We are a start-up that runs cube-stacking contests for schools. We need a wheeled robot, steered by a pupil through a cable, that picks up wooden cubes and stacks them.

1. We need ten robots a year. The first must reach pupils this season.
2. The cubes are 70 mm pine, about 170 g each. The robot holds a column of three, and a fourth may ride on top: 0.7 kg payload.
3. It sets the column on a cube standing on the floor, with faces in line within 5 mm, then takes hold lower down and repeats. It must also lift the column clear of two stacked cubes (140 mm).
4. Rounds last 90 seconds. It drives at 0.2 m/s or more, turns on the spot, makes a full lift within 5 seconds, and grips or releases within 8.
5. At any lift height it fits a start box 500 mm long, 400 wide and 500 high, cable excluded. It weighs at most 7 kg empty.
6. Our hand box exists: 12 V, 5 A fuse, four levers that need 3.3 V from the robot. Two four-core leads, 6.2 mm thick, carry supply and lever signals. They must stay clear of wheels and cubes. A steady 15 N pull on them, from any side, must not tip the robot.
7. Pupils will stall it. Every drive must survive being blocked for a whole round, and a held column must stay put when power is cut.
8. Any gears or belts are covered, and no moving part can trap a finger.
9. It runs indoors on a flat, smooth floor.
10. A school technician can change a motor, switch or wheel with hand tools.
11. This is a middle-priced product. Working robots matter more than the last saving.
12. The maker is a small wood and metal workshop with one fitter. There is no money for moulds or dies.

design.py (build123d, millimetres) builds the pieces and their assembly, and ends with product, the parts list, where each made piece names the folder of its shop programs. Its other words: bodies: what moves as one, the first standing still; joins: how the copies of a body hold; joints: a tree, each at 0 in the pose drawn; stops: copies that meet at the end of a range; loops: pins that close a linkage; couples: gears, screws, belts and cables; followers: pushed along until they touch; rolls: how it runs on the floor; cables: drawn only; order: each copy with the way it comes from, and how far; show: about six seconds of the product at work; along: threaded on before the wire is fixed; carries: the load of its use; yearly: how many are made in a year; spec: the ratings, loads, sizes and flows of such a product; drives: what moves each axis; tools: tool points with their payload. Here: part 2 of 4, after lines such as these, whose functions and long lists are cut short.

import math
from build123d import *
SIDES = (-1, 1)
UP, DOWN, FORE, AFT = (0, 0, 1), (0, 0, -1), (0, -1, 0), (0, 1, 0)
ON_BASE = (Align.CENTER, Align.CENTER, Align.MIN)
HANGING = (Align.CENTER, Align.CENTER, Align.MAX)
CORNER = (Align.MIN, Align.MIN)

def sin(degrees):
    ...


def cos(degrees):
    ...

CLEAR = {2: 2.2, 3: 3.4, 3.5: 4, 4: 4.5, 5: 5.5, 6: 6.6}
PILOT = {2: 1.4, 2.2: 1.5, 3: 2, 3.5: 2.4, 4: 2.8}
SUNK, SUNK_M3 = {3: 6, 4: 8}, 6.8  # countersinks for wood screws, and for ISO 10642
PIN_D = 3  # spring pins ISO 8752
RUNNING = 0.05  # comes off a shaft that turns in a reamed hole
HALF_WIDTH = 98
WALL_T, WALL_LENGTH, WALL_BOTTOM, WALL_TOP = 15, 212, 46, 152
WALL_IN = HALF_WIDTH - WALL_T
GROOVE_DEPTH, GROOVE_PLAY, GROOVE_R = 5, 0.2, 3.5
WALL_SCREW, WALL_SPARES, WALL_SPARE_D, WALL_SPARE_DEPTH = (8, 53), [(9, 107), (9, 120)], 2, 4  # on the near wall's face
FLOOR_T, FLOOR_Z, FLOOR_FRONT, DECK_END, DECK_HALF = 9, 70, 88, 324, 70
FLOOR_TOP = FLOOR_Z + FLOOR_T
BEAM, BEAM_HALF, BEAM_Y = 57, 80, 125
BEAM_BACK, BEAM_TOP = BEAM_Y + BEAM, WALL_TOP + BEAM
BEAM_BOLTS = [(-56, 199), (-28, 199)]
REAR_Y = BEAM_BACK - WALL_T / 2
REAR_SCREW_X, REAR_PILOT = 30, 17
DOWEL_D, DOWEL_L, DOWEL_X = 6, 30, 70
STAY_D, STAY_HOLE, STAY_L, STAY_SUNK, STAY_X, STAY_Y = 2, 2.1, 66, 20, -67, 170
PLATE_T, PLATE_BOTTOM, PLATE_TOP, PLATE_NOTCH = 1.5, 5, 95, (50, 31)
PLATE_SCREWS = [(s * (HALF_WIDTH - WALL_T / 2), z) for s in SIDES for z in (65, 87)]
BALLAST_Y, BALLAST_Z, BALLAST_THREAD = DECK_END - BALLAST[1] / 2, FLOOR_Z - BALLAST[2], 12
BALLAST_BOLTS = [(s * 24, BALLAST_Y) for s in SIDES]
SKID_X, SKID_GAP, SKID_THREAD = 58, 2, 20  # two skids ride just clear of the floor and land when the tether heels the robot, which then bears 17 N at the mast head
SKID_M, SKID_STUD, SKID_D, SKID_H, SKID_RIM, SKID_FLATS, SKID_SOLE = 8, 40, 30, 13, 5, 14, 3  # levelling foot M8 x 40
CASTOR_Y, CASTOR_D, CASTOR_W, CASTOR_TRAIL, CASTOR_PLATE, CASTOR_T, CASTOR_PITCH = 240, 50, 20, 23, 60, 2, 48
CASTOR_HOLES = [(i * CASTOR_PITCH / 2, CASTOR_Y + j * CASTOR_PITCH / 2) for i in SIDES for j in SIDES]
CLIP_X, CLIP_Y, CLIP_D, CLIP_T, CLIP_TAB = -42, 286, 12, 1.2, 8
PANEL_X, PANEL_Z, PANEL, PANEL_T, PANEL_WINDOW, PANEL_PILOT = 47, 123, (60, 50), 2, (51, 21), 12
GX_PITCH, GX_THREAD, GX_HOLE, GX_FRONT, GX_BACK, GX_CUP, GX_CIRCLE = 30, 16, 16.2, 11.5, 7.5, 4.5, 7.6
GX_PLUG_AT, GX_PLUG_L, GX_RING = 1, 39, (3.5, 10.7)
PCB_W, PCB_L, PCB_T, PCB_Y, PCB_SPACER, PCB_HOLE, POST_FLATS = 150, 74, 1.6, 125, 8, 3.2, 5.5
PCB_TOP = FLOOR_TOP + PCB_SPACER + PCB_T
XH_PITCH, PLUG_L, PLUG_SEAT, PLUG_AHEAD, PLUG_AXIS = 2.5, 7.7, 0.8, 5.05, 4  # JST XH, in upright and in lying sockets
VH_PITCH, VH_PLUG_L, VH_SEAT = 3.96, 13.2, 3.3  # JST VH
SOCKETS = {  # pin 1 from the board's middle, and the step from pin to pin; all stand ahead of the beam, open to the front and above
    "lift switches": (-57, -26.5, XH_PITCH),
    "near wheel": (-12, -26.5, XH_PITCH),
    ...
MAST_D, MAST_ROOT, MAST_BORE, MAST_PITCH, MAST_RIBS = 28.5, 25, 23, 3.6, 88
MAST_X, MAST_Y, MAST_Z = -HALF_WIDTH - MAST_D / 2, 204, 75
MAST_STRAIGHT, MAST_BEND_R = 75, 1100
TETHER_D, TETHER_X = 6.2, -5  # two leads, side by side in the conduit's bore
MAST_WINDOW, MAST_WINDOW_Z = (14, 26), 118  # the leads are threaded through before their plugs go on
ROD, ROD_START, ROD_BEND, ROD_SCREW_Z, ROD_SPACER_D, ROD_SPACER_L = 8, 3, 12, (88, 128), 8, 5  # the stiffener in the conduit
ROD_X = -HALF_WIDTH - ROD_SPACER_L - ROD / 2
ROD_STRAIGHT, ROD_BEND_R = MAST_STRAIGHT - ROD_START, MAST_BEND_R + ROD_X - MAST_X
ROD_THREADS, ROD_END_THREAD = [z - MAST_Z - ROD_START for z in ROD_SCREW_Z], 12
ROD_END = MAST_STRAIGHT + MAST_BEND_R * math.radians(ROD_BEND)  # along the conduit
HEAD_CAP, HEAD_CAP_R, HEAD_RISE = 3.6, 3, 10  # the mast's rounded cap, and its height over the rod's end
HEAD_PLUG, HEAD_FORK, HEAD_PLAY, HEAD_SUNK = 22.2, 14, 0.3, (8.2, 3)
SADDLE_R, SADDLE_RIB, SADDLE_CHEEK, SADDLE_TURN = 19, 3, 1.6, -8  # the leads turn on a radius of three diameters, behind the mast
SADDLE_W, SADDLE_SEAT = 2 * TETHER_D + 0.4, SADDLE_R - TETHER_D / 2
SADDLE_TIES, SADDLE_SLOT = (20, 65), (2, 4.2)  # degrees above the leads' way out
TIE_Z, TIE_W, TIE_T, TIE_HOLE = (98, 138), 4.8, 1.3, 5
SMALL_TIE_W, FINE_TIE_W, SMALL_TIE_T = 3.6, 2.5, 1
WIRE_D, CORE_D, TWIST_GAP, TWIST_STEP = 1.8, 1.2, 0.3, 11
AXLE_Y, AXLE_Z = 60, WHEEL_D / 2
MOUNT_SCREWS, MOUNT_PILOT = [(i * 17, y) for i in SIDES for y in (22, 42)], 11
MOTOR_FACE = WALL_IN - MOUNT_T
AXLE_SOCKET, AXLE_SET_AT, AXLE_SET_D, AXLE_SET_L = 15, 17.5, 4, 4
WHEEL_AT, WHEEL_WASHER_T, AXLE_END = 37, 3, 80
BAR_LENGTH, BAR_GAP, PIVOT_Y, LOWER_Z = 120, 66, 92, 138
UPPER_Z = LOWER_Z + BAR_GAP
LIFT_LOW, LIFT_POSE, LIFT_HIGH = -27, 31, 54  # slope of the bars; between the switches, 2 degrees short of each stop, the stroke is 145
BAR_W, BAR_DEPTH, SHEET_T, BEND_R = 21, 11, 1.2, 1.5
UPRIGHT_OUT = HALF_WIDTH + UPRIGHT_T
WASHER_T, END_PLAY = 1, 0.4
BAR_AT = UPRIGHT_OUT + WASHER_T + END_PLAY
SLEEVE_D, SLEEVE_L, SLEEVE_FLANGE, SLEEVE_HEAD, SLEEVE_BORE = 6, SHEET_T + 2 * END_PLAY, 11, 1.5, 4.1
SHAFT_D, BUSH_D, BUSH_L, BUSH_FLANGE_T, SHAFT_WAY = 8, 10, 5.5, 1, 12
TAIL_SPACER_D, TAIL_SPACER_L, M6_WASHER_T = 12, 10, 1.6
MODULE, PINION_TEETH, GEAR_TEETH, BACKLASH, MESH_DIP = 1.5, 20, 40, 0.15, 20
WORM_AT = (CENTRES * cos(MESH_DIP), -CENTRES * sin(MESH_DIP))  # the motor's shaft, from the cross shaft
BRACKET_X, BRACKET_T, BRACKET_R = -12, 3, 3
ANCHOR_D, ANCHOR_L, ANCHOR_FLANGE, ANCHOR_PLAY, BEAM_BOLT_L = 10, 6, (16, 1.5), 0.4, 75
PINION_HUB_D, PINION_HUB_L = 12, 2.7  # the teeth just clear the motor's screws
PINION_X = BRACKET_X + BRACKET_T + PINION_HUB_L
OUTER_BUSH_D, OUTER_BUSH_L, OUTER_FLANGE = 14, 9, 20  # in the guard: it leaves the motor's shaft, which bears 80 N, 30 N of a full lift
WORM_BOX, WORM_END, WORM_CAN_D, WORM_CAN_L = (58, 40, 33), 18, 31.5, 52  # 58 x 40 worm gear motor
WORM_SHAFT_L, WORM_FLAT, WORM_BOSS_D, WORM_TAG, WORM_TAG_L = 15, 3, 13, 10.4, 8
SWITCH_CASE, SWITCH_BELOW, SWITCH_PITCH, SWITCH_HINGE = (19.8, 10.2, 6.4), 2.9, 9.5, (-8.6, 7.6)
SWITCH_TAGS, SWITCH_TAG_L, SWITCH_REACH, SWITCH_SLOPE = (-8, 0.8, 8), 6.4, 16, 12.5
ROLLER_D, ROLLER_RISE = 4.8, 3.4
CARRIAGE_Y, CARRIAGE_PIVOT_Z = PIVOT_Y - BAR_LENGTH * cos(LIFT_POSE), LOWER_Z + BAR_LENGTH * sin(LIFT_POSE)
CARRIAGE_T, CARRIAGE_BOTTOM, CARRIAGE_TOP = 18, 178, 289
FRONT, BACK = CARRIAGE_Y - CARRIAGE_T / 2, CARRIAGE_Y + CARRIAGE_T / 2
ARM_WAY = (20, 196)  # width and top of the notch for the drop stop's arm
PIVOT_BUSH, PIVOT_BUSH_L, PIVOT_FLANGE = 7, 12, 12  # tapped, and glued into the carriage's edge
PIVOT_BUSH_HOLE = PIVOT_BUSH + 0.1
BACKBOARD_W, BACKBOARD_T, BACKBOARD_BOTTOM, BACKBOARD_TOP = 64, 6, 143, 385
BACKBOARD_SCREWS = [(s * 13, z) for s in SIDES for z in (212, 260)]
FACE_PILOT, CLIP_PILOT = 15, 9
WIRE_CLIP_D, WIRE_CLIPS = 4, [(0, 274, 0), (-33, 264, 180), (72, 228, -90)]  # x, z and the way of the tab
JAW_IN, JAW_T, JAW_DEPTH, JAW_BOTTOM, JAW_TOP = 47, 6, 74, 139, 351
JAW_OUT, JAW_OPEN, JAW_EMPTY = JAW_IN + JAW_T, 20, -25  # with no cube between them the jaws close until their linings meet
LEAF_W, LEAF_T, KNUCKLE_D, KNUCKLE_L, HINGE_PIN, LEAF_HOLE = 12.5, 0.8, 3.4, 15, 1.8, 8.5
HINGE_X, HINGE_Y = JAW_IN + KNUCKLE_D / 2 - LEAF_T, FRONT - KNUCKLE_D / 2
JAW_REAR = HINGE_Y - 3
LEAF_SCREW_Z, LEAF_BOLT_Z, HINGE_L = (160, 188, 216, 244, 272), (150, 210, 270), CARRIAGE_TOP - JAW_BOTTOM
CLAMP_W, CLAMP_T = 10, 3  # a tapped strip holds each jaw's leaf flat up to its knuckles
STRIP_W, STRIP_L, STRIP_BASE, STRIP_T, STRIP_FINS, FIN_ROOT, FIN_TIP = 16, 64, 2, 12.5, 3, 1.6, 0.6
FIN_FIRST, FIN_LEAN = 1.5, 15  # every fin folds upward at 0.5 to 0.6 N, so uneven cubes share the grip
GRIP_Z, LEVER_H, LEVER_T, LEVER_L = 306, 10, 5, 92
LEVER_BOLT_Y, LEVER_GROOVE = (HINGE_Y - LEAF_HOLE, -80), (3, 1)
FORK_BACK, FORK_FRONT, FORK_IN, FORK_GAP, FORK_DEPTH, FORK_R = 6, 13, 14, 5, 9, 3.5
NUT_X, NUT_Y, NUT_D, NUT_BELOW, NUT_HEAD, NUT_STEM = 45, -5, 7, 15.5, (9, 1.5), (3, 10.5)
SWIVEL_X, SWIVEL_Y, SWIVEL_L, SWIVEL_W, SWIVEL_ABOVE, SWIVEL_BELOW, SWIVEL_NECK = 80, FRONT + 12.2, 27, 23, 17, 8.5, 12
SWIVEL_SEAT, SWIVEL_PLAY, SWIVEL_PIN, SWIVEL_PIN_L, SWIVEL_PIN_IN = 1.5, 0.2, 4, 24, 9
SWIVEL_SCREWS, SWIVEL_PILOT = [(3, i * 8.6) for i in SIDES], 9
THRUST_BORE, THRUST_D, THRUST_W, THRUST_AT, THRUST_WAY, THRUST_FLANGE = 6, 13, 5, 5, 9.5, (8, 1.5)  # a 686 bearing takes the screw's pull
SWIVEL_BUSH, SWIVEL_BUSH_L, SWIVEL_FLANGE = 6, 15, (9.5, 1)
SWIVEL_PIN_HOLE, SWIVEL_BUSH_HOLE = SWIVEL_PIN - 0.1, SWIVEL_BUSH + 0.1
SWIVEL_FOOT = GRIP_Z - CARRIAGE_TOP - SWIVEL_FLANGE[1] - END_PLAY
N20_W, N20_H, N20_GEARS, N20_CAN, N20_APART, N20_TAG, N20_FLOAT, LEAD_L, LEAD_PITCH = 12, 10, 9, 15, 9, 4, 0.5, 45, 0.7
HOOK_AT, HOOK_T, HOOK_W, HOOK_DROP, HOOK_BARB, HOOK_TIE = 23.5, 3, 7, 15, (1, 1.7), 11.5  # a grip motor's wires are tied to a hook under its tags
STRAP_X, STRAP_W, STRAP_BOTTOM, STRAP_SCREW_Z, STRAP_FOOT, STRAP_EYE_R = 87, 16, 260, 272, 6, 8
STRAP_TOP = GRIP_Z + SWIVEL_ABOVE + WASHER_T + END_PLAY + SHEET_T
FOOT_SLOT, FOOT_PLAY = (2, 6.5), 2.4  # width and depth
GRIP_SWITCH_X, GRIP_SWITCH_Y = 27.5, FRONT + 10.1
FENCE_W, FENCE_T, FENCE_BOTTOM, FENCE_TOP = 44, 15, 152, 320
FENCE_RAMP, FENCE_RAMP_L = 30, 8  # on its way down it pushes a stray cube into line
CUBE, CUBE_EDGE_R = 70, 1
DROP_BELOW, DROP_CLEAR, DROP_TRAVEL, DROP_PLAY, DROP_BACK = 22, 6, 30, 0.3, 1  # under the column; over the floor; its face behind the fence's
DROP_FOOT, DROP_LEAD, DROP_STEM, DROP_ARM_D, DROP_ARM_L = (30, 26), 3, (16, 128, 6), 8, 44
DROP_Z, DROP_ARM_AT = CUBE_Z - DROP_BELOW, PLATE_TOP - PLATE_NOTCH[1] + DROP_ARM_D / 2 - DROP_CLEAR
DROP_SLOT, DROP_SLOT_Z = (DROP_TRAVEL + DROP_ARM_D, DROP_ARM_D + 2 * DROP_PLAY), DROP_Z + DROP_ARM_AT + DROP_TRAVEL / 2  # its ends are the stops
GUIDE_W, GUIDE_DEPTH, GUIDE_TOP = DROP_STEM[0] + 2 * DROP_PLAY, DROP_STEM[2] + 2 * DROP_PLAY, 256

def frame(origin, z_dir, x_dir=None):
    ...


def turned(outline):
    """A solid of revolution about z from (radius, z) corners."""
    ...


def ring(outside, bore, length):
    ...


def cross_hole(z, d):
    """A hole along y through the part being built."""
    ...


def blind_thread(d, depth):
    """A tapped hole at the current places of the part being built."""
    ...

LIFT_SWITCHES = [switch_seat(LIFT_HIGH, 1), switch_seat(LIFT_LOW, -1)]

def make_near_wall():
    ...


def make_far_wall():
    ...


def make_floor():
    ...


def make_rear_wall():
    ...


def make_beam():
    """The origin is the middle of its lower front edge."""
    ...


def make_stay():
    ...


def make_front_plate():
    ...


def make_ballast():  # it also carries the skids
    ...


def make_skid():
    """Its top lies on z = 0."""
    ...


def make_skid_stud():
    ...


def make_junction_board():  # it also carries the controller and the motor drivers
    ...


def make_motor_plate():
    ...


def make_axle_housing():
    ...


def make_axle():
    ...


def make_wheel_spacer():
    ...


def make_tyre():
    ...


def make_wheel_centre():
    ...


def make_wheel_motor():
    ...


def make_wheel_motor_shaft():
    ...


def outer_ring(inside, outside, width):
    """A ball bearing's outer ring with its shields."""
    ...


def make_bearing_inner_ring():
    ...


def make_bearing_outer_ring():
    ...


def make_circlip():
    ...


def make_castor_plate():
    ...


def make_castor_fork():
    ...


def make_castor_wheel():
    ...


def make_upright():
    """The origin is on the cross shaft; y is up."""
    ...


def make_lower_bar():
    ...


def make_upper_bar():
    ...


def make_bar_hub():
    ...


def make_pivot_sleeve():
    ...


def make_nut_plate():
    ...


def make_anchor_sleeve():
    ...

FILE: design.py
WORM_REAR = WORM_END - WORM_BOX[0] - WORM_CAN_L


def make_lift_motor():
    with BuildPart() as motor:
        with Locations(frame((WORM_REAR, 0, -WORM_BOX[2] / 2), (1, 0, 0), AFT)):
            Cylinder(WORM_CAN_D / 2, WORM_CAN_L, align=ON_BASE)
            fillet(motor.faces().sort_by(Axis.X)[0].edges(), 1.5)
            Cylinder(6.3, 2.4, align=HANGING)  # rear bearing
    return motor.part


def make_lift_motor_tags():
    with BuildPart() as tags:
        with Locations(*[(WORM_REAR - WORM_TAG_L / 2, i * WORM_TAG, -WORM_BOX[2] / 2) for i in SIDES]):
            Box(WORM_TAG_L, 0.5, 2.8)
            Cylinder(0.6, 3, rotation=(90, 0, 0), mode=Mode.SUBTRACT)
    return tags.part


def make_lift_motor_shaft():
    with BuildPart() as shaft:
        with Locations((0, 0, WORM_SHAFT_L)):
            Cylinder(SHAFT_D / 2, WORM_SHAFT_L + WORM_BOX[2], align=HANGING)
        chamfer(shaft.edges().filter_by(GeomType.CIRCLE), 0.4)
        with Locations((0, WORM_FLAT, WORM_SHAFT_L)):
            Box(SHAFT_D, SHAFT_D, 12, align=(Align.CENTER, Align.MIN, Align.MAX), mode=Mode.SUBTRACT)
    return shaft.part


SWITCH_MID = SWITCH_CASE[2] / 2


def make_switch_case():
    """A broad side lies on z = 0, the mounting holes on the x axis."""
    with BuildPart() as case:
        with Locations((0, -SWITCH_BELOW)):
            Box(*SWITCH_CASE, align=(Align.CENTER, Align.MIN, Align.MIN))
        chamfer(case.edges().filter_by(Axis.Z), 0.4)
        with GridLocations(SWITCH_PITCH, 0, 2, 1):
            Hole(2.35 / 2)
        with Locations((-2.5, 5.9, SWITCH_MID)):
            Box(2.9, 2.8, 2.1, mode=Mode.SUBTRACT)  # the plunger's guide
        with Locations((*SWITCH_HINGE, SWITCH_MID)):
            Cylinder(0.65, 3.8, mode=Mode.SUBTRACT)
    return case.part


def make_switch_tags():
    with BuildPart() as tags:
        with Locations(*[(x, -SWITCH_BELOW - SWITCH_TAG_L, SWITCH_MID) for x in SWITCH_TAGS]):
            Box(0.5, SWITCH_TAG_L, 3.2, align=(Align.CENTER, Align.MIN, Align.CENTER))
            with Locations((0, 2.2)):
                Cylinder(0.8, 2, rotation=(0, 90, 0), mode=Mode.SUBTRACT)
    return tags.part


def make_switch_lever(roller=False):
    with BuildPart() as lever:
        with Locations(Location((*SWITCH_HINGE, SWITCH_MID), (0, 0, SWITCH_SLOPE))):
            Cylinder(0.6, 3.6)
            Box(SWITCH_REACH, 0.3, 3.6, align=(Align.MIN, Align.CENTER, Align.CENTER))
            if roller:
                with Locations((SWITCH_REACH, ROLLER_RISE)):
                    Cylinder(ROLLER_D / 2, 3)
                    with Locations((0, 0.7, -1.65), (0, 0.7, 1.65)):  # its ears
                        Box(2, ROLLER_RISE + 0.85, 0.3, align=(Align.CENTER, Align.MAX, Align.CENTER))
        with Locations((-2.5, 7.6, SWITCH_MID)):
            Cylinder(1, 2.55, rotation=(90, 0, 0))  # plunger
    return lever.part


# ---------------------------------------------------------------- carriage and jaws

HINGE_SCREWS = [(s * (HINGE_X + LEAF_HOLE), z) for s in SIDES for z in LEAF_SCREW_Z if z > CARRIAGE_BOTTOM]
STRAP_SCREWS = [(s * STRAP_X, STRAP_SCREW_Z) for s in SIDES]
GRIP_SWITCH_HOLES = [(s * GRIP_SWITCH_X, GRIP_SWITCH_Y + i * SWITCH_PITCH / 2) for s in SIDES for i in SIDES]
CARRIAGE_PIVOTS = [(s, CARRIAGE_PIVOT_Z + rise) for s in SIDES for rise in (0, BAR_GAP)]
WIRE_CLIP_SCREWS = [(x + (WIRE_CLIP_D / 2 + CLIP_TAB) * cos(a), z + (WIRE_CLIP_D / 2 + CLIP_TAB) * sin(a)) for x, z, a in WIRE_CLIPS]
FOOT_Z, SWITCH_PILOT, BUSH_HOLE = STRAP_BOTTOM + SHEET_T / 2, 11, SWIVEL_BUSH_L + 0.5


def carriage_outline():
    with BuildSketch() as outline:
        with Locations((0, CARRIAGE_BOTTOM)):
            Rectangle(2 * UPRIGHT_OUT, CARRIAGE_TOP - CARRIAGE_BOTTOM, align=(Align.CENTER, Align.MIN))
            RectangleRounded(ARM_WAY[0], 2 * (ARM_WAY[1] - CARRIAGE_BOTTOM), 4, mode=Mode.SUBTRACT)
    return outline.sketch


def make_carriage():
    """Its back lies on z = 0; y is the height above the floor."""
    with BuildPart() as carriage:
        extrude(carriage_outline(), CARRIAGE_T)
        with BuildSketch(Plane.XY.offset(CARRIAGE_T)):  # the grip brackets' feet
            with Locations(*[(s * STRAP_X, FOOT_Z) for s in SIDES]):
                SlotOverall(STRAP_W + FOOT_PLAY, FOOT_SLOT[0])
        extrude(amount=-FOOT_SLOT[1], mode=Mode.SUBTRACT)
        with Locations(*[(x, z, CARRIAGE_T) for x, z in HINGE_SCREWS + BACKBOARD_SCREWS]):
            Hole(PILOT[3] / 2, FACE_PILOT)
        with Locations(*[(x, z, CARRIAGE_T) for x, z in STRAP_SCREWS]):
            Hole(PILOT[3.5] / 2, MOUNT_PILOT + 1)
        with Locations(*[frame((s * UPRIGHT_OUT, z, CARRIAGE_T / 2), (s, 0, 0)) for s, z in CARRIAGE_PIVOTS]):
            Hole(PIVOT_BUSH_HOLE / 2, PIVOT_BUSH_L + 0.5)
        with Locations(*[frame((s * SWIVEL_X, CARRIAGE_TOP, BACK - SWIVEL_Y), AFT) for s in SIDES]):
            Hole(SWIVEL_BUSH_HOLE / 2, BUSH_HOLE)
        with Locations(*[frame((x, CARRIAGE_TOP, BACK - y), AFT) for x, y in GRIP_SWITCH_HOLES]):
            Hole(PILOT[2] / 2, SWITCH_PILOT)
        with Locations(*[frame((x, z, 0), DOWN) for x, z in WIRE_CLIP_SCREWS]):
            Hole(PILOT[3.5] / 2, CLIP_PILOT)
    return carriage.part


def make_pivot_bush():
    with BuildPart() as bush:
        Cylinder(PIVOT_BUSH / 2, PIVOT_BUSH_L, align=HANGING)
        chamfer(bush.edges().group_by(Axis.Z)[0], 0.4)
        Cylinder(PIVOT_FLANGE / 2, WASHER_T, align=ON_BASE)
        Hole(4 / 2)
    return bush.part


def backboard_outline():
    with BuildSketch() as outline:
        with Locations((0, BACKBOARD_BOTTOM)):
            Rectangle(BACKBOARD_W, BACKBOARD_TOP - BACKBOARD_BOTTOM, align=(Align.CENTER, Align.MIN))
    return outline.sketch


def make_back_board():
    with BuildPart() as board:
        extrude(backboard_outline(), BACKBOARD_T)
        with BuildSketch():  # for the drop stop's arm
            with Locations((0, DROP_SLOT_Z)):
                SlotOverall(*DROP_SLOT, rotation=90)
        extrude(amount=BACKBOARD_T, mode=Mode.SUBTRACT)
        with Locations(*BACKBOARD_SCREWS):
            Hole(CLEAR[3] / 2)
    return board.part


def fence_outline():
    with BuildSketch() as outline:
        with Locations((0, FENCE_BOTTOM)):
            Rectangle(FENCE_W, FENCE_TOP - FENCE_BOTTOM, align=(Align.CENTER, Align.MIN))
    return outline.sketch


def make_fence():
    """Its back, with the drop stop's guide, lies on z = 0; y is the height above the floor."""
    with BuildPart() as fence:
        extrude(fence_outline(), FENCE_T)
        face = fence.faces().sort_by(Axis.Z)[-1]
        chamfer(face.edges().sort_by(Axis.Y)[0], FENCE_RAMP_L, angle=FENCE_RAMP, reference=face)
        with BuildSketch():
            with Locations((0, FENCE_BOTTOM)):
                RectangleRounded(GUIDE_W, 2 * (GUIDE_TOP - FENCE_BOTTOM), GROOVE_R)
        extrude(amount=GUIDE_DEPTH, mode=Mode.SUBTRACT)
        with Locations(*[(x, z, FENCE_T) for x, z in BACKBOARD_SCREWS]):
            CounterSinkHole(CLEAR[3] / 2, SUNK[3] / 2, counter_sink_angle=90)
    return fence.part


def make_drop_stop():
    """Its back lies on z = 0, its sole on y = 0."""
    with BuildPart() as stop:
        Box(*DROP_FOOT, FENCE_T - DROP_PLAY - DROP_BACK, align=(Align.CENTER, Align.MIN, Align.MIN))
        chamfer(stop.faces().sort_by(Axis.Z)[-1].edges().filter_by(Axis.X), DROP_LEAD)
        Box(*DROP_STEM, align=(Align.CENTER, Align.MIN, Align.MIN))
        chamfer(stop.faces().sort_by(Axis.Y)[-1].edges(), 1)
        with Locations((0, DROP_ARM_AT)):
            Cylinder(DROP_ARM_D / 2, DROP_ARM_L, align=HANGING)
        chamfer(stop.edges().group_by(Axis.Z)[0], 0.5)
    return stop.part


JAW_HOLES = [(HINGE_Y - LEAF_HOLE - JAW_REAR, z) for z in LEAF_BOLT_Z] + [(y - JAW_REAR, GRIP_Z) for y in LEVER_BOLT_Y]


def jaw_outline():
    """The rear edge lies on x = 0."""
    with BuildSketch() as outline:
        with Locations((-JAW_DEPTH, JAW_BOTTOM)):
            Rectangle(JAW_DEPTH, JAW_TOP - JAW_BOTTOM, align=CORNER)
    return outline.sketch


def make_jaw_board():
    with BuildPart() as jaw:
        extrude(jaw_outline(), JAW_T)
        with Locations(*JAW_HOLES):
            Hole(CLEAR[3] / 2)
    return jaw.part


def strip_section():
    """x is up on the jaw."""
    corners = [(-STRIP_W / 2, STRIP_BASE), (-STRIP_W / 2, 0), (STRIP_W / 2, 0), (STRIP_W / 2, STRIP_BASE)]
    for k in reversed(range(STRIP_FINS)):
        root = FIN_FIRST + (k / STRIP_FINS - 0.5) * STRIP_W
        tip = root + (STRIP_T - STRIP_BASE) * sin(FIN_LEAN) / cos(FIN_LEAN)
        corners += [(root + FIN_ROOT / 2, STRIP_BASE), (tip + FIN_TIP / 2, STRIP_T), (tip - FIN_TIP / 2, STRIP_T), (root - FIN_ROOT / 2, STRIP_BASE)]
    return corners


def make_lining_strip():
    with BuildPart() as strip:
        with BuildSketch():
            Polygon(*strip_section(), align=None)
        extrude(amount=STRIP_L / 2, both=True)
    return strip.part


def hinge_leaf(first, heights, sunk):
    """The pin is the z axis and the leaf runs along +x, its back toward -y."""
    with BuildPart() as leaf:
        with Locations((0, -KNUCKLE_D / 2)):
            Box(LEAF_W, LEAF_T, HINGE_L, align=(Align.MIN, Align.MIN, Align.MIN))
        Cylinder(KNUCKLE_D / 2, HINGE_L, align=ON_BASE)
        with Locations(*[(0, 0, (k + 0.5) * KNUCKLE_L) for k in range(first, round(HINGE_L / KNUCKLE_L), 2)]):
            Box(KNUCKLE_D + 0.6, KNUCKLE_D + 0.6, KNUCKLE_L + 0.2, mode=Mode.SUBTRACT)
        with Locations(*[frame((LEAF_HOLE, LEAF_T - KNUCKLE_D / 2, z - JAW_BOTTOM), AFT) for z in heights]):
            if sunk:
                CounterSinkHole(CLEAR[3] / 2, 2.45, counter_sink_angle=90)
            else:
                Hole(CLEAR[3] / 2)
    return leaf.part


def make_far_fixed_leaf():
    with BuildPart() as leaf:
        add(mirror(hinge_leaf(1, LEAF_SCREW_Z, True), Plane.XZ, mode=Mode.PRIVATE))
        Cylinder(HINGE_PIN / 2, HINGE_L, align=ON_BASE)
    return leaf.part


def make_far_jaw_leaf():
    with BuildPart() as leaf:
        add(hinge_leaf(0, LEAF_BOLT_Z, False), rotation=(0, 0, -90))
        Hole(HINGE_PIN / 2 + 0.03)
    return leaf.part


def make_near_fixed_leaf():
    return mirror(make_far_fixed_leaf(), Plane.YZ)


def make_near_jaw_leaf():
    return mirror(make_far_jaw_leaf(), Plane.YZ)


CLAMP_HOLES = [(0, LEAF_W - CLAMP_W / 2 - LEAF_HOLE, z - JAW_BOTTOM) for z in LEAF_BOLT_Z]


def make_leaf_clamp():
    with BuildPart() as clamp:
        Box(CLAMP_T, CLAMP_W, HINGE_L, align=ON_BASE)
        with Locations(*[frame(at, (1, 0, 0)) for at in CLAMP_HOLES]):
            Hole(3 / 2)
    return clamp.part


LEVER_EYE, LEVER_HOLES = NUT_X - JAW_OUT, [NUT_Y - y for y in LEVER_BOLT_Y]
LEVER_GROOVE_ENDS = (LEVER_HOLES[0] + 6, LEVER_HOLES[1] - 6)


def lever_outline():
    """x runs forward from the trunnion, y outward from the jaw's face."""
    with BuildSketch() as outline:
        Polygon((-FORK_BACK, -FORK_IN), (FORK_FRONT, -FORK_IN), (FORK_FRONT, 0), (LEVER_L, 0), (LEVER_L, LEVER_T), (-FORK_BACK, LEVER_T), align=None)
        fillet([v for v in outline.vertices() if v.X < FORK_FRONT + 1], FORK_R)
    return outline.sketch


def make_jaw_lever():
    with BuildPart() as lever:
        extrude(lever_outline(), LEVER_H / 2, both=True)
        with BuildSketch(Plane.XZ):  # the fork that the lead screw passes through
            with Locations((FORK_DEPTH, 0)):
                SlotOverall(4 * FORK_DEPTH, FORK_GAP, align=(Align.MAX, Align.CENTER))
        extrude(amount=FORK_IN, both=True, mode=Mode.SUBTRACT)
        with BuildSketch(Plane.XZ.offset(-LEVER_T)):
            SlotCenterPoint((sum(LEVER_GROOVE_ENDS) / 2, 0), (LEVER_GROOVE_ENDS[1], 0), LEVER_GROOVE[0])
        extrude(amount=LEVER_GROOVE[1], mode=Mode.SUBTRACT)
        with Locations((0, LEVER_EYE)):
            Hole(NUT_D / 2)
        with Locations(*[frame((x, LEVER_T, 0), AFT) for x in LEVER_HOLES]):
            Hole(CLEAR[3] / 2)
    return lever.part


def make_trunnion():
    with BuildPart() as nut:
        with Locations((0, 0, LEVER_H / 2)):
            Cylinder((NUT_D - RUNNING) / 2, NUT_BELOW + LEVER_H / 2, align=HANGING)
            Cylinder(NUT_HEAD[0] / 2, NUT_HEAD[1], align=ON_BASE)
            Cylinder(NUT_STEM[0] / 2, NUT_HEAD[1] + NUT_STEM[1], align=ON_BASE)
        chamfer(nut.edges().group_by(Axis.Z)[0], 0.5)
        cross_hole(0, 4)
    return nut.part


def swivel_half(way):
    """The upper (1) or lower (-1) half, parted on the lead screw, which leaves along +x. The motor floats in it and carries no thrust."""
    with BuildPart() as half:
        with BuildSketch():
            SlotOverall(SWIVEL_L, SWIVEL_W)
        extrude(amount=SWIVEL_ABOVE if way > 0 else -SWIVEL_BELOW)
        chamfer(half.faces().sort_by(Axis.Z)[-1 if way > 0 else 0].edges(), 1)
        with BuildSketch(Plane.YZ):  # the motor's can
            Circle(N20_W / 2 + SWIVEL_PLAY)
            Rectangle(SWIVEL_W, N20_H + 2 * SWIVEL_PLAY, mode=Mode.INTERSECT)
        extrude(amount=-SWIVEL_L, mode=Mode.SUBTRACT)
        with Locations((SWIVEL_SEAT - N20_GEARS / 2, 0, 0)):  # its gearbox
            Box(N20_GEARS + 2 * N20_FLOAT, N20_W + 2 * SWIVEL_PLAY, N20_H + 2 * SWIVEL_PLAY, mode=Mode.SUBTRACT)
        with Locations(frame((THRUST_AT, 0, 0), (1, 0, 0))):  # the bearing
            Cylinder(THRUST_D / 2, THRUST_W, align=ON_BASE, mode=Mode.SUBTRACT)
            Cylinder(THRUST_WAY / 2, SWIVEL_L - THRUST_AT, mode=Mode.SUBTRACT)
    return half.part


def make_swivel():
    with BuildPart() as swivel:
        add(swivel_half(1))
        with Locations((0, 0, SWIVEL_ABOVE)):
            Hole(5 / 2, 7.5)  # M4 heat-set insert
        with Locations(*[frame((x, y, 0), DOWN) for x, y in SWIVEL_SCREWS]):
            Hole(PILOT[2] / 2, SWIVEL_PILOT)
    return swivel.part


def make_swivel_foot():
    with BuildPart() as foot:
        add(swivel_half(-1))
        with BuildSketch(Plane.XZ):  # the hook reaches out under the motor's can
            with Locations((-HOOK_AT, -SWIVEL_BELOW)):
                Rectangle(HOOK_AT - SWIVEL_L / 2 + HOOK_T, SWIVEL_BELOW - N20_H / 2 - SWIVEL_PLAY, align=CORNER)
            with Locations((-HOOK_AT, -HOOK_DROP)):
                Rectangle(HOOK_T, HOOK_DROP - SWIVEL_BELOW, align=CORNER)
                Rectangle(HOOK_T + HOOK_BARB[0], HOOK_BARB[1], align=CORNER)
        extrude(amount=HOOK_W / 2, both=True)
        with Locations((0, 0, -SWIVEL_BELOW)):
            Cylinder(SWIVEL_NECK / 2, SWIVEL_FOOT - SWIVEL_BELOW, align=HANGING)
        with Locations(frame((0, 0, -SWIVEL_FOOT), DOWN)):
            Hole(SWIVEL_PIN_HOLE / 2, SWIVEL_PIN_IN)
        with Locations(*SWIVEL_SCREWS):
            Hole(CLEAR[2] / 2)
    return foot.part


def make_thrust_sleeve():  # locked on the lead screw with high-strength thread locker
    with BuildPart() as sleeve:
        Cylinder(THRUST_BORE / 2, THRUST_W, align=ON_BASE)
        chamfer(sleeve.edges().group_by(Axis.Z)[-1], 0.3)
        Cylinder(THRUST_FLANGE[0] / 2, THRUST_FLANGE[1], align=HANGING)
        Hole(4 / 2)
    return sleeve.part


def make_swivel_bush():
    with BuildPart() as bush:
        Cylinder(SWIVEL_BUSH / 2, SWIVEL_BUSH_L, align=HANGING)
        chamfer(bush.edges().group_by(Axis.Z)[0], 0.3)
        Cylinder(SWIVEL_FLANGE[0] / 2, SWIVEL_FLANGE[1], align=ON_BASE)
        Hole(SLEEVE_BORE / 2)
    return bush.part


STRAP_EYE = (STRAP_X - SWIVEL_X, SWIVEL_Y - FRONT)


def strap_eye_outline():
    """The top flange from the end of its bend; x runs inward, y rearward from the carriage's face."""
    x, y = STRAP_EYE
    with BuildSketch() as outline:
        Polygon((-STRAP_W / 2, BEND_R), (STRAP_W / 2, BEND_R), (STRAP_W / 2, y), (x, y + STRAP_EYE_R), (0, y + STRAP_EYE_R), (-STRAP_W / 2, y), align=None)
        with Locations(STRAP_EYE):
            Circle(STRAP_EYE_R)
    return outline.sketch


def make_near_grip_bracket():
    height = STRAP_TOP - STRAP_BOTTOM
    with BuildPart() as bracket:
        with BuildSketch(Plane.YZ):
            with Locations((-SHEET_T, 0)):
                RectangleRounded(30, height, BEND_R + SHEET_T, align=CORNER)
            with Locations((0, SHEET_T)):
                RectangleRounded(40, height - 2 * SHEET_T, BEND_R, align=CORNER, mode=Mode.SUBTRACT)
            with Locations((STRAP_FOOT, 0), (BEND_R, height / 2)):
                Rectangle(30, height, align=CORNER, mode=Mode.SUBTRACT)
        extrude(amount=STRAP_W / 2, both=True)
        extrude(Plane.XY.offset(height - SHEET_T) * strap_eye_outline(), SHEET_T, dir=UP)
        with Locations((*STRAP_EYE, height)):
            Hole(SLEEVE_D / 2, 2 * SHEET_T)
        with Locations(frame((0, 0, STRAP_SCREW_Z - STRAP_BOTTOM), FORE)):
            Hole(CLEAR[3.5] / 2)
    return bracket.part


def make_far_grip_bracket():
    return mirror(make_near_grip_bracket(), Plane.YZ)


def make_grip_motor():
    with BuildPart() as motor:
        Box(N20_W, N20_H, N20_GEARS, align=HANGING)
        with Locations((0, 0, -2)):  # the open gear stages
            with GridLocations(0, N20_H, 1, 2):
                Box(N20_W - 4, 2, N20_GEARS - 3, align=HANGING, mode=Mode.SUBTRACT)
        with BuildSketch(Plane.XY.offset(-N20_GEARS)):
            Circle(N20_W / 2)
            Rectangle(N20_W + 1, N20_H, mode=Mode.INTERSECT)
        extrude(amount=-N20_CAN)
        Cylinder(2, 0.8, align=ON_BASE)
        with Locations((0, 0, 0.8)):
            Hole(1.53, 5.5)
        with GridLocations(N20_APART, 0, 2, 1):
            Hole(1.6 / 2, 2.5)
        with Locations((0, 0, -N20_GEARS - N20_CAN)):
            Cylinder(2.5, 1, align=HANGING)  # rear bearing
            with GridLocations(2 * N20_TAG, 0, 2, 1):
                Box(0.4, 1.8, 3, align=HANGING)
    return motor.part


def make_lead_screw():
    return turned([(0, -4.6), (1.5, -4.6), (1.5, 1), (2, 1), (2, LEAD_L - 0.5), (1.5, LEAD_L), (0, LEAD_L)])


def make_cube_half():
    """A cube is two battens glued together; the grain runs along z."""
    with BuildPart() as half:
        Box(CUBE / 2, CUBE, CUBE)
        fillet(half.edges().filter_by(Axis.Z), CUBE_EDGE_R)
    return half.part


# ---------------------------------------------------------------- mast and ties


def mast_section(along):
    lean = math.degrees(max(along - MAST_STRAIGHT, 0) / MAST_BEND_R)
    origin = (MAST_BEND_R * (cos(lean) - 1), 0, min(along, MAST_STRAIGHT) + MAST_BEND_R * sin(lean))
    return Plane(origin, (cos(lean), 0, sin(lean)), (-sin(lean), 0, cos(lean)))


MAST_L = MAST_PITCH * (MAST_RIBS - 0.5)
WAY_OUT = Location((TETHER_X, 0, -HEAD_FORK), SADDLE_TURN)  # where the leads begin their turn, from the rod's end
SADDLE = Plane(WAY_OUT * frame((0, SADDLE_R, 0), (1, 0, 0), AFT))  # x runs rearward, y up


def make_mast():
    rib = ((0, MAST_D), (0.5, MAST_D), (0.62, MAST_ROOT), (0.88, MAST_ROOT))
    stations = [((k + part) * MAST_PITCH, d) for k in range(MAST_RIBS) for part, d in rib][:-2]
    with BuildPart() as mast:
        add(Solid.make_loft([Wire.make_circle(d / 2, mast_section(along)) for along, d in stations], ruled=True))
        add(Solid.make_loft([Wire.make_circle(MAST_BORE / 2, mast_section(-1 + k * (MAST_L + 2) / 8)) for k in range(9)], ruled=True), mode=Mode.SUBTRACT)
        with Locations(*[frame((0, 0, z - MAST_Z), (1, 0, 0)) for z in ROD_SCREW_Z]):  # for the stiffener's spacers
            Cylinder(ROD_SPACER_D / 2 + 0.25, MAST_D, align=ON_BASE, mode=Mode.SUBTRACT)
        with Locations((TETHER_X, 0, MAST_WINDOW_Z - MAST_Z)):  # where the leads come out
            Box(MAST_WINDOW[0], MAST_D, MAST_WINDOW[1], align=(Align.CENTER, Align.MIN, Align.CENTER), mode=Mode.SUBTRACT)
        with Locations(mast_section(ROD_END).location * WAY_OUT * Pos(0, 0, -1)):  # the notch for the saddle
            Box(MAST_WINDOW[0], MAST_D, MAST_WINDOW[1], align=(Align.CENTER, Align.MIN, Align.MIN), mode=Mode.SUBTRACT)
    return mast.part


ROD_TIP = Pos(MAST_X - ROD_X, 0, -ROD_START) * mast_section(ROD_END).location * Pos(ROD_X - MAST_X, 0)


def make_mast_rod():
    with BuildPart() as rod:
        with BuildLine(Plane.XZ):
            straight = Line((0, 0), (0, ROD_STRAIGHT))
            JernArc(straight @ 1, straight % 1, ROD_BEND_R, ROD_BEND)
        with BuildSketch():
            Rectangle(ROD, ROD)
        sweep()
        with Locations(*[frame((0, 0, z), (1, 0, 0)) for z in ROD_THREADS]):
            Cylinder(4 / 2, 2 * ROD, mode=Mode.SUBTRACT)
        with Locations(ROD_TIP):
            blind_thread(4, ROD_END_THREAD)
    return rod.part


def make_mast_head():
    """It caps the conduit and takes the tether's pull into the rod. The origin is on the conduit's axis, level with the rod's end."""
    with BuildPart() as head:
        with Locations((0, 0, HEAD_RISE)):
            Cylinder(MAST_D / 2, HEAD_CAP, align=ON_BASE)
            Cylinder(HEAD_PLUG / 2, HEAD_RISE + HEAD_FORK, align=HANGING)
        fillet(head.edges().group_by(Axis.Z)[-1], HEAD_CAP_R)
        chamfer(head.edges().group_by(Axis.Z)[0], 0.6)
        with BuildSketch(SADDLE):  # the saddle's cheeks
            Circle(SADDLE_R)
            Rectangle(SADDLE_R + 1, SADDLE_R + 1, align=CORNER, mode=Mode.INTERSECT)
        extrude(amount=SADDLE_W / 2 + SADDLE_CHEEK, both=True)
        with BuildSketch(SADDLE):  # the leads' way
            Circle(SADDLE_SEAT + TETHER_D + HEAD_PLAY)
        extrude(amount=SADDLE_W / 2, both=True, mode=Mode.SUBTRACT)
        with BuildSketch(SADDLE):  # the saddle
            Circle(SADDLE_SEAT)
            Rectangle(2 * SADDLE_R, SADDLE_R, align=(Align.CENTER, Align.MAX), mode=Mode.SUBTRACT)
        extrude(amount=SADDLE_W / 2, both=True)
        with BuildSketch(SADDLE):  # slots for the two ties
            with Locations(*[Rot(0, 0, a) * Pos(SADDLE_SEAT - SADDLE_RIB, 0) for a in SADDLE_TIES]):
                Rectangle(*SADDLE_SLOT, align=(Align.MAX, Align.CENTER))
        extrude(amount=SADDLE_W, both=True, mode=Mode.SUBTRACT)
        Box(MAST_D, ROD + HEAD_PLAY, HEAD_FORK, align=HANGING, mode=Mode.SUBTRACT)  # the fork on the rod keeps it from turning
        with Locations((ROD_X - MAST_X, 0, HEAD_RISE + HEAD_CAP)):  # for the screw into the rod's end
            CounterBoreHole(CLEAR[4] / 2, HEAD_SUNK[0] / 2, HEAD_SUNK[1])
    return head.part


def cable_tie(bundle, width, thickness, head, tail=0):
    """A strap drawn round a convex outline, with its head at the place given."""
    with BuildPart() as tie:
        with BuildSketch():
            add(bundle)
            offset(amount=thickness)
            add(bundle, mode=Mode.SUBTRACT)
        extrude(amount=width / 2, both=True)
        with Locations(head):
            Box(width, 1.4 * width, 1.4 * width, align=(Align.MIN, Align.CENTER, Align.CENTER))
            if tail:
                Box(tail, thickness, width, align=(Align.MIN, Align.CENTER, Align.CENTER))
    return tie.part


def make_mast_tie():
    r, inner, rear = MAST_D / 2, -WALL_IN - MAST_X, WALL_LENGTH - MAST_Y
    leave = math.degrees(math.atan2(rear, inner) + math.acos(r / math.hypot(inner, rear)))
    with BuildSketch() as bundle:
        Circle(r)
        Polygon((0, -r), (inner, -r), (inner, rear), (r * cos(leave), r * sin(leave)), align=None)
    return cable_tie(bundle.sketch, TIE_W, TIE_T, Rot(0, 0, 150) * Pos(r + 0.3, 0))

def make_saddle_tie():
    """x runs across the saddle, y outward from its centre."""
    half, under, over, flat = SADDLE_W / 2 + SADDLE_CHEEK, SADDLE_SEAT - SADDLE_RIB, SADDLE_SEAT + TETHER_D, 2 * TETHER_D / 3
    with BuildSketch() as bundle:
        Polygon((-half, under), (half, under), (half, SADDLE_R), (flat, over), (-flat, over), (-half, SADDLE_R), align=None)
    return cable_tie(bundle.sketch, SMALL_TIE_W, SMALL_TIE_T, Pos(half + 0.3, SADDLE_SEAT))


def make_hook_tie():
    root, wires = HOOK_T - HOOK_AT, -HOOK_AT - WIRE_D
    with BuildSketch() as bundle:
        Polygon((root, -HOOK_W / 2), (root, HOOK_W / 2), (-HOOK_AT, HOOK_W / 2), (wires, WIRE_D), (wires, -WIRE_D), (-HOOK_AT, -HOOK_W / 2), align=None)
    return cable_tie(bundle.sketch, FINE_TIE_W, SMALL_TIE_T, Location((HOOK_T / 2 - HOOK_AT, HOOK_W / 2 + 0.3), 90))


BAR_TIE_AT, WIRE_BED, PAIR_D = 60, (16, 15, 10), 2 * WIRE_D + TWIST_GAP
WIRES_OUT = SHEET_T + WIRE_BED[2] + PAIR_D / 2


def make_wire_bed():  # it fills the channel under the tie, which squeezes the wires onto it
    with BuildPart() as bed:
        Box(*WIRE_BED, align=ON_BASE)
    return bed.part


def make_bar_tie():
    over = WIRES_OUT + PAIR_D / 2
    with BuildSketch() as bundle:
        Polygon((-BAR_W / 2, 0), (BAR_W / 2, 0), (BAR_W / 2, BAR_DEPTH), (PAIR_D, over), (-PAIR_D, over), (-BAR_W / 2, BAR_DEPTH), align=None)
    return cable_tie(bundle.sketch, SMALL_TIE_W, SMALL_TIE_T, Pos(BAR_W / 2 + 0.3, BAR_DEPTH - 3))


ARCH_D, STAY_TIE_Z = 4.5, 251
ARCH_OFF = (STAY_D + ARCH_D) / 2


def make_stay_tie():
    slope = math.degrees(math.acos((STAY_D - ARCH_D) / 2 / ARCH_OFF))
    with BuildSketch() as bundle:
        Circle(STAY_D / 2)
        with Locations((ARCH_OFF, 0)):
            Circle(ARCH_D / 2)
        Polygon(*[(x + d / 2 * cos(slope), way * d / 2 * sin(slope)) for x, d, way in ((0, STAY_D, -1), (ARCH_OFF, ARCH_D, -1), (ARCH_OFF, ARCH_D, 1), (0, STAY_D, 1))], align=None)
    return cable_tie(bundle.sketch, SMALL_TIE_W, SMALL_TIE_T, Pos(ARCH_OFF + ARCH_D / 2 + 0.3, 0), tail=14)


def p_clip(d):
    r, reach = d / 2 + CLIP_T, d / 2 + CLIP_TAB
    with BuildPart() as clip:
        with BuildSketch(Plane.XZ):
            Rectangle(reach + 5, 2 * CLIP_T, align=CORNER)
            with Locations((0, r)):
                Circle(r)
                Circle(d / 2, mode=Mode.SUBTRACT)
        extrude(amount=5, both=True)
        with Locations((reach, 0)):
            Hole(2.2)
    return clip.part


# ---------------------------------------------------------------- standard parts


def socket_screw(d, length, head, key, top):
    """head: its (radius, z) corners from the shank to the crown."""
    with BuildPart() as screw:
        add(turned([(0, -length), (0.38 * d, -length), (d / 2, 0.12 * d - length), *head, (0, top)]))
        with BuildSketch(Plane.XY.offset(top)):
            RegularPolygon(key / 2, 6, major_radius=False)
        extrude(amount=-0.35 * d, mode=Mode.SUBTRACT)
    return screw.part


def button_screw(d, length):
    r, k, key = {3: (2.85, 1.65, 2), 4: (3.8, 2.2, 2.5), 6: (5.25, 3.3, 4)}[d]
    return socket_screw(d, length, [(d / 2, 0), (r, 0), (r, 0.15 * k), (0.88 * r, 0.48 * k), (0.68 * r, 0.8 * k), (0.45 * r, k)], key, k)


def make_hinge_bolt():
    return socket_screw(3, 10, [(1.5, 0), (3.45, 0), (3.45, 0.7), (2.6, 0.7), (2.1, 1.3), (1.3, 1.65)], 2, 1.65)


def cap_screw(d, length):
    r = 0.95 * d
    return socket_screw(d, length, [(d / 2, 0), (r, 0), (r, 0.9 * d), (0.92 * r, d)], 1.5, d)


def sunk_screw(d, length):
    return socket_screw(d, length, [(d / 2, -0.62 * d), (1.12 * d, 0)], 2, 0)


def set_screw(d, length):
    return socket_screw(d, length, [(d / 2, 0)], d / 2, 0)


def cross_screw(d, length, point, head, top):
    with BuildPart() as screw:
        add(turned([(0, -length), (0.08 * d, -length), (d / 2, point - length), *head, (0, top)]))
        with Locations(*[Location((0, 0, top), (0, 0, a)) for a in (0, 90)]):
            Box(d, 0.22 * d, 0.7 * d, mode=Mode.SUBTRACT)
    return screw.part


def wood_screw(d, length):
    return cross_screw(d, length, 1.2 * d, [(d / 2, -d / 2), (d, 0)], 0)


def tapping_screw(d, length):
    return cross_screw(d, length, 0.8 * d, [(d / 2, 0), (0.95 * d, 0), (0.95 * d, 0.48 * d), (0.63 * d, 0.83 * d)], 0.83 * d)


def make_beam_bolt():
    return cross_screw(5, BEAM_BOLT_L, 0.6, [(2.5, 0), (6.5, 0), (6.5, 0.5), (5.4, 1.6), (4, 2.4), (2.4, 3)], 3)


def hex_nut(d, flats, height, collar=0):
    with BuildPart() as nut:
        with BuildSketch():
            RegularPolygon(flats / 2, 6, major_radius=False)
        extrude(amount=height)
        if collar:
            with Locations((0, 0, height)):
                Cone(0.47 * flats, 0.4 * flats, collar, align=ON_BASE)
        Hole(d / 2)
    return nut.part


def make_board_post():
    with BuildPart() as post:
        Cylinder(0.59 * POST_FLATS, PCB_SPACER, align=ON_BASE)
        chamfer(post.edges().filter_by(GeomType.CIRCLE), 0.08 * POST_FLATS)
        with BuildSketch():
            RegularPolygon(POST_FLATS / 2, 6, major_radius=False, rotation=30)
        extrude(amount=PCB_SPACER, mode=Mode.INTERSECT)
        Hole(3 / 2)
    return post.part


def spring_pin(length):
    with BuildPart() as pin:
        Cylinder(PIN_D / 2, length)
        chamfer(pin.edges().filter_by(GeomType.CIRCLE), 0.3)
        Hole(PIN_D / 2 - 0.6)
        Box(0.36, PIN_D, length, align=(Align.CENTER, Align.MAX, Align.CENTER), mode=Mode.SUBTRACT)
    return pin.part


def flanged_bush(bore, outside, length, flange, t):
    return turned([(bore / 2, t), (flange / 2, t), (flange / 2, 0), (outside / 2, 0), (outside / 2, t - length + 0.6), (outside / 2 - 0.3, t - length), (bore / 2, t - length)])


def round_pin(d, length, lead, align=ON_BASE):
    with BuildPart() as pin:
        Cylinder(d / 2, length, align=align)
        chamfer(pin.edges().filter_by(GeomType.CIRCLE), lead)
    return pin.part


def gx_cups(ways):
    return [(GX_CIRCLE / 2 * cos(90 + (k + 0.5) * 360 / ways), GX_CIRCLE / 2 * sin(90 + (k + 0.5) * 360 / ways), -GX_BACK) for k in range(ways)]


def gx_socket(ways):
    """The panel's back lies on z = 0, and the plug comes from +z."""
    r = GX_THREAD / 2
    with BuildPart() as socket:  # shell, insert and pins as one
        add(turned([(0, -GX_BACK), (r, -GX_BACK), (r, -2.5), (9.5, -2.5), (9.5, 0), (r, 0), (r, GX_FRONT - 0.4), (r - 0.4, GX_FRONT),
                    (6.6, GX_FRONT), (6.6, GX_PLUG_AT), (0, GX_PLUG_AT)]))
        with Locations(*gx_cups(ways)):
            Cylinder(0.75, GX_CUP, align=HANGING)
    return socket.part


def make_gx_plug():
    """Its nose lies on z = 0."""
    r, (mouth, floor) = GX_THREAD / 2, GX_RING
    with BuildPart() as plug:  # body, ring and insert as one
        add(turned([(0, 0), (6.45, 0), (6.45, floor), (r, floor), (r, mouth), (9.5, mouth), (9.5, 14), (8.5, 14), (8.5, GX_PLUG_L - 11),
                    (5.5, GX_PLUG_L - 8), (5.5, GX_PLUG_L), (0, GX_PLUG_L)]))
        with Locations((0, 0, GX_PLUG_L - 3.5)):  # the cable clamp
            Box(17, 5, 5)
        with Locations((0, 0, GX_PLUG_L)):
            Hole(7 / 2, GX_PLUG_L - 13)
    return plug.part


def xh_plug(ways):
    """Its nose lies on z = 0, the first contact on the z axis."""
    with BuildPart() as plug:
        with Locations(((ways - 1) * XH_PITCH / 2, -0.5)):
            Box(ways * XH_PITCH + 0.8, 4.1, PLUG_L, align=ON_BASE)
            with Locations((0, -0.6, PLUG_L)):  # the lip for a fingernail, on the keyed side
                Box(ways * XH_PITCH + 2.3, 5.3, 0.9, align=HANGING)
        with Locations(*[(k * XH_PITCH, 0) for k in range(ways)]):
            Hole(1.9 / 2)
    return plug.part


def vh_plug(ways):
    """Its nose lies on z = 0, the first contact on the z axis."""
    with BuildPart() as plug:
        with Locations(((ways - 1) * VH_PITCH / 2, -1.4)):
            Box(ways * VH_PITCH - 1.6, 5.2, VH_PLUG_L, align=ON_BASE)  # the part inside the socket
            with Locations((0, 0, VH_PLUG_L)):
                Box(ways * VH_PITCH, 6.8, 5, align=HANGING)
                Box(5, 7.5, 5, align=(Align.CENTER, Align.MIN, Align.MAX))  # the latch's thumb piece
        with Locations(*[(k * VH_PITCH, 0) for k in range(ways)]):
            Hole(1.9 / 2)
    return plug.part


# ---------------------------------------------------------------- places


def on_axle(s, along, x=0, y=0):
    """z points outward along a wheel's axle, y up."""
    return frame((s * (MOTOR_FACE + along), AXLE_Y, AXLE_Z), (s, 0, 0), (0, s, 0)) * Pos(x, y)


def on_bar(s, pivot_z, along=0, out=0):
    """x runs along a lift bar toward the carriage, z outward from its web."""
    return frame((s * BAR_AT, PIVOT_Y, pivot_z), (s, 0, 0), (0, -cos(LIFT_POSE), sin(LIFT_POSE))) * Pos(along, 0, out)


def on_shaft(x):
    """z runs along the cross shaft, x along the bars."""
    return frame((x, PIVOT_Y, LOWER_Z), (1, 0, 0), (0, -cos(LIFT_POSE), sin(LIFT_POSE)))


def on_bracket(x, y, z):
    return frame((BRACKET_X, PIVOT_Y, LOWER_Z), (1, 0, 0), AFT) * Pos(x, y, z)


def on_front(x, z, proud=0):
    return frame((x, FRONT - proud, z), FORE, (1, 0, 0))


def lead_way(s):
    return Vector(s * (NUT_X - SWIVEL_X), NUT_Y - SWIVEL_Y).normalized()


def on_swivel(s, z=0):
    return frame((s * SWIVEL_X, SWIVEL_Y, GRIP_Z + z), UP, lead_way(s))


def on_lead(s, along, x=0):
    """z runs along a lead screw from the swivel's axis."""
    return on_swivel(s) * frame((along, 0, 0), (1, 0, 0), AFT) * Pos(x, 0)


def on_jaw(s, out, y, z, way=1):
    return frame((s * (JAW_IN + out), y, z), (s * way, 0, 0), UP)


def on_panel(x, y, proud=0):
    return frame((PANEL_X + x, BEAM_BACK + proud, PANEL_Z + y), AFT, (-1, 0, 0))


def pin(socket, number, height, forward=0):
    x, y, step = SOCKETS[socket]
    return x + (number - 1) * step, PCB_Y + y - forward, PCB_TOP + height


ACROSS, OVER = Rot(90, 0, 0), Rot(180, 0, 0)
WORM = on_bracket(*WORM_AT, 0) * Rot(0, 0, 180)
MESH_TURN = (180 - LIFT_POSE + MESH_DIP) % (360 / GEAR_TEETH) * GEAR_TEETH / PINION_TEETH
PINION = on_bracket(*WORM_AT, PINION_X - BRACKET_X) * Rot(0, 0, 180 / PINION_TEETH - MESH_DIP - MESH_TURN)
CASTOR = frame((0, CASTOR_Y, FLOOR_Z), UP, FORE)
SKIDS = [(s * SKID_X, BALLAST_Y) for s in SIDES]
MAST_HEAD = Pos(MAST_X, MAST_Y, MAST_Z) * mast_section(ROD_END).location
SWITCHES = [on_bracket(middle.X, middle.Y, -SWITCH_MID) * frame((0, 0, 0), along.cross(lever), along) for middle, along, lever in LIFT_SWITCHES]
SWITCHES += [frame((s * GRIP_SWITCH_X, GRIP_SWITCH_Y, CARRIAGE_TOP + SWITCH_MID), (0, 0, -s), AFT) for s in SIDES]
SWITCHES = [place * Pos(0, 0, -SWITCH_MID) for place in SWITCHES]
PIVOTS = [frame((s * UPRIGHT_OUT, CARRIAGE_Y, z), (s, 0, 0)) for s, z in CARRIAGE_PIVOTS]
PIVOTS += [frame((s * UPRIGHT_OUT, PIVOT_Y, UPPER_Z), (s, 0, 0)) for s in SIDES] + [on_swivel(s, SWIVEL_ABOVE) for s in SIDES]
ANCHORS = [frame((x, BEAM_BACK, z), AFT) for x, z in BEAM_BOLTS]
PIVOT_STACK = WASHER_T + SLEEVE_L + SLEEVE_HEAD
LEAF_BOLTS = [(s, HINGE_Y - LEAF_HOLE, z) for s in SIDES for z in LEAF_BOLT_Z]
LEVER_BOLTS = [(s, y, GRIP_Z) for s in SIDES for y in LEVER_BOLT_Y]

if __name__ == "__main__":
    floor, rear_wall, near_wall, far_wall, beam = make_floor(), make_rear_wall(), make_near_wall(), make_far_wall(), make_beam()
    motor_plate, housing, axle, wheel_spacer, circlip = make_motor_plate(), make_axle_housing(), make_axle(), make_wheel_spacer(), make_circlip()
    wheel_motor, wheel_shaft, tyre, wheel_centre = make_wheel_motor(), make_wheel_motor_shaft(), make_tyre(), make_wheel_centre()
    inner_ring, bearing_ring, switch_case, switch_tags = make_bearing_inner_ring(), make_bearing_outer_ring(), make_switch_case(), make_switch_tags()
    switch_lever, roller_lever, nut_plate, anchor_sleeve = make_switch_lever(), make_switch_lever(roller=True), make_nut_plate(), make_anchor_sleeve()
    upright, lower_bar, upper_bar, bar_hub, sleeve = make_upright(), make_lower_bar(), make_upper_bar(), make_bar_hub(), make_pivot_sleeve()
    jaw_board, strip, lever, trunnion, leaf_clamp = make_jaw_board(), make_lining_strip(), make_jaw_lever(), make_trunnion(), make_leaf_clamp()
    swivel, swivel_foot, swivel_bush, thrust_sleeve = make_swivel(), make_swivel_foot(), make_swivel_bush(), make_thrust_sleeve()
    thrust_inner, thrust_outer = ring(8.2, THRUST_BORE, THRUST_W), outer_ring(8.2, THRUST_D, THRUST_W)
    grip_motor, lead_screw, mast_tie, cube_half = make_grip_motor(), make_lead_screw(), make_mast_tie(), make_cube_half()
    pivot_bush, beam_bolt, dowel, swivel_pin = make_pivot_bush(), make_beam_bolt(), round_pin(DOWEL_D, DOWEL_L, 1, Align.CENTER), round_pin(SWIVEL_PIN, SWIVEL_PIN_L, 0.4)
    shaft_bush = flanged_bush(SHAFT_D + RUNNING, BUSH_D, BUSH_L, 15, BUSH_FLANGE_T)
    pinion_bush = flanged_bush(PINION_HUB_D + RUNNING, OUTER_BUSH_D, OUTER_BUSH_L, OUTER_FLANGE, BUSH_FLANGE_T)
    short_pin, long_pin, board_post, brass_insert = spring_pin(16), spring_pin(22), make_board_post(), turned([(2, 0), (2.5, 0), (2.5, -6), (2, -6)])
    tail_spacer, rod_spacer, wire_clip = ring(TAIL_SPACER_D, 6.4, TAIL_SPACER_L), ring(ROD_SPACER_D, 4.3, ROD_SPACER_L), p_clip(WIRE_CLIP_D)
    m3_washer, m4_washer, m6_washer = ring(7, 3.2, 0.5), ring(9, 4.3, 0.8), ring(12, 6.4, M6_WASHER_T)
    pivot_washer, beam_washer, wheel_washer = ring(12, 4.3, WASHER_T), ring(15, 5.3, WASHER_T), ring(17, 6.4, WHEEL_WASHER_T)
    m3_nut, m4_nut, m5_nut, m6_nut = hex_nut(3, 5.5, 2.4, 1.6), hex_nut(4, 7, 3.2, 1.8), hex_nut(5, 8, 4.7, 1.5), hex_nut(6, 10, 5.2, 1.8)
    thin_nut, skid_nut, socket_nut = hex_nut(6, 10, 3), hex_nut(SKID_M, 13, 4), hex_nut(GX_THREAD, 18, 2)
    skid, skid_stud, saddle_tie, hook_tie = make_skid(), make_skid_stud(), make_saddle_tie(), make_hook_tie()
    m3x5, m3x6, m3x12, m3x16, m3x20 = (button_screw(3, length) for length in (5, 6, 12, 16, 20))
    m4x8, m4x10, m4x16, m4x20, m4x25 = (button_screw(4, length) for length in (8, 10, 16, 20, 25))
    m6x16, m6x20, m6x25, hinge_bolt = button_screw(6, 16), button_screw(6, 20), button_screw(6, 25), make_hinge_bolt()
    m2x12, sunk_m3x8, axle_set_screw = cap_screw(2, 12), sunk_screw(3, 8), set_screw(AXLE_SET_D, AXLE_SET_L)
    wood_3x16, wood_3x35, wood_4x25 = wood_screw(3, 16), wood_screw(3, 35), wood_screw(4, 25)
    pan_2x16, pan_22x13, pan_29x13, pan_35x9, pan_35x13 = (tapping_screw(*size) for size in ((2, 16), (2.2, 13), (2.9, 13), (3.5, 9.5), (3.5, 13)))
    motor_plug, gx_plug = xh_plug(2), make_gx_plug()
    assembly = Compound(children=[
        Location((0, 0, FLOOR_Z)) * floor,  # Floor-1
        frame((0, BEAM_BACK, 0), FORE, (1, 0, 0)) * rear_wall,  # Rear wall-1
        *[frame((s * REAR_SCREW_X, REAR_Y, FLOOR_Z), DOWN) * wood_4x25 for s in SIDES],  # Floor screw
        frame((-HALF_WIDTH, 0, 0), (1, 0, 0), AFT) * near_wall,  # Near wall-1
        frame((HALF_WIDTH, 0, 0), (-1, 0, 0), FORE) * far_wall,  # Far wall-1
        Location((0, BEAM_Y, WALL_TOP)) * beam,  # Beam-1
        *[Location((s * DOWEL_X, REAR_Y, WALL_TOP)) * dowel for s in SIDES],  # Dowel
        Location((STAY_X, STAY_Y, BEAM_TOP - STAY_SUNK)) * make_stay(),  # Stay-1
        Location((STAY_X, STAY_Y, STAY_TIE_Z)) * make_stay_tie(),  # Stay tie-1
        frame((0, 0, 0), FORE, (1, 0, 0)) * make_front_plate(),  # Front plate-1
        *[frame((x, -PLATE_T, z), FORE) * pan_22x13 for x, z in PLATE_SCREWS],  # Plate screw
        frame((-HALF_WIDTH, *WALL_SCREW), (-1, 0, 0)) * pan_22x13,  # Wall screw-1
        Location((0, BALLAST_Y, BALLAST_Z)) * make_ballast(),  # Ballast-1
        *[Location((x, y, FLOOR_TOP)) * m6_washer for x, y in BALLAST_BOLTS],  # Ballast washer
        *[Location((x, y, FLOOR_TOP + M6_WASHER_T)) * m6x20 for x, y in BALLAST_BOLTS],  # Ballast bolt
        *[Location((x, y, SKID_GAP + SKID_H)) * skid for x, y in SKIDS],  # Skid
        *[Location((x, y, SKID_GAP + SKID_H)) * skid_stud for x, y in SKIDS],  # Skid stud
        *[frame((x, y, BALLAST_Z), DOWN) * skid_nut for x, y in SKIDS],  # Skid nut
        CASTOR * make_castor_plate(),  # Castor plate-1
        CASTOR * make_castor_fork(),  # Castor fork-1
        CASTOR * make_castor_wheel(),  # Castor wheel-1
        *[frame((x, y, FLOOR_Z - CASTOR_T), DOWN) * m6x25 for x, y in CASTOR_HOLES],  # Castor bolt
        *[Location((x, y, FLOOR_TOP)) * m6_washer for x, y in CASTOR_HOLES],  # Castor washer
        *[Location((x, y, FLOOR_TOP + M6_WASHER_T)) * m6_nut for x, y in CASTOR_HOLES],  # Castor nut
        Location((0, PCB_Y, PCB_TOP - PCB_T)) * make_junction_board(),  # Junction board-1
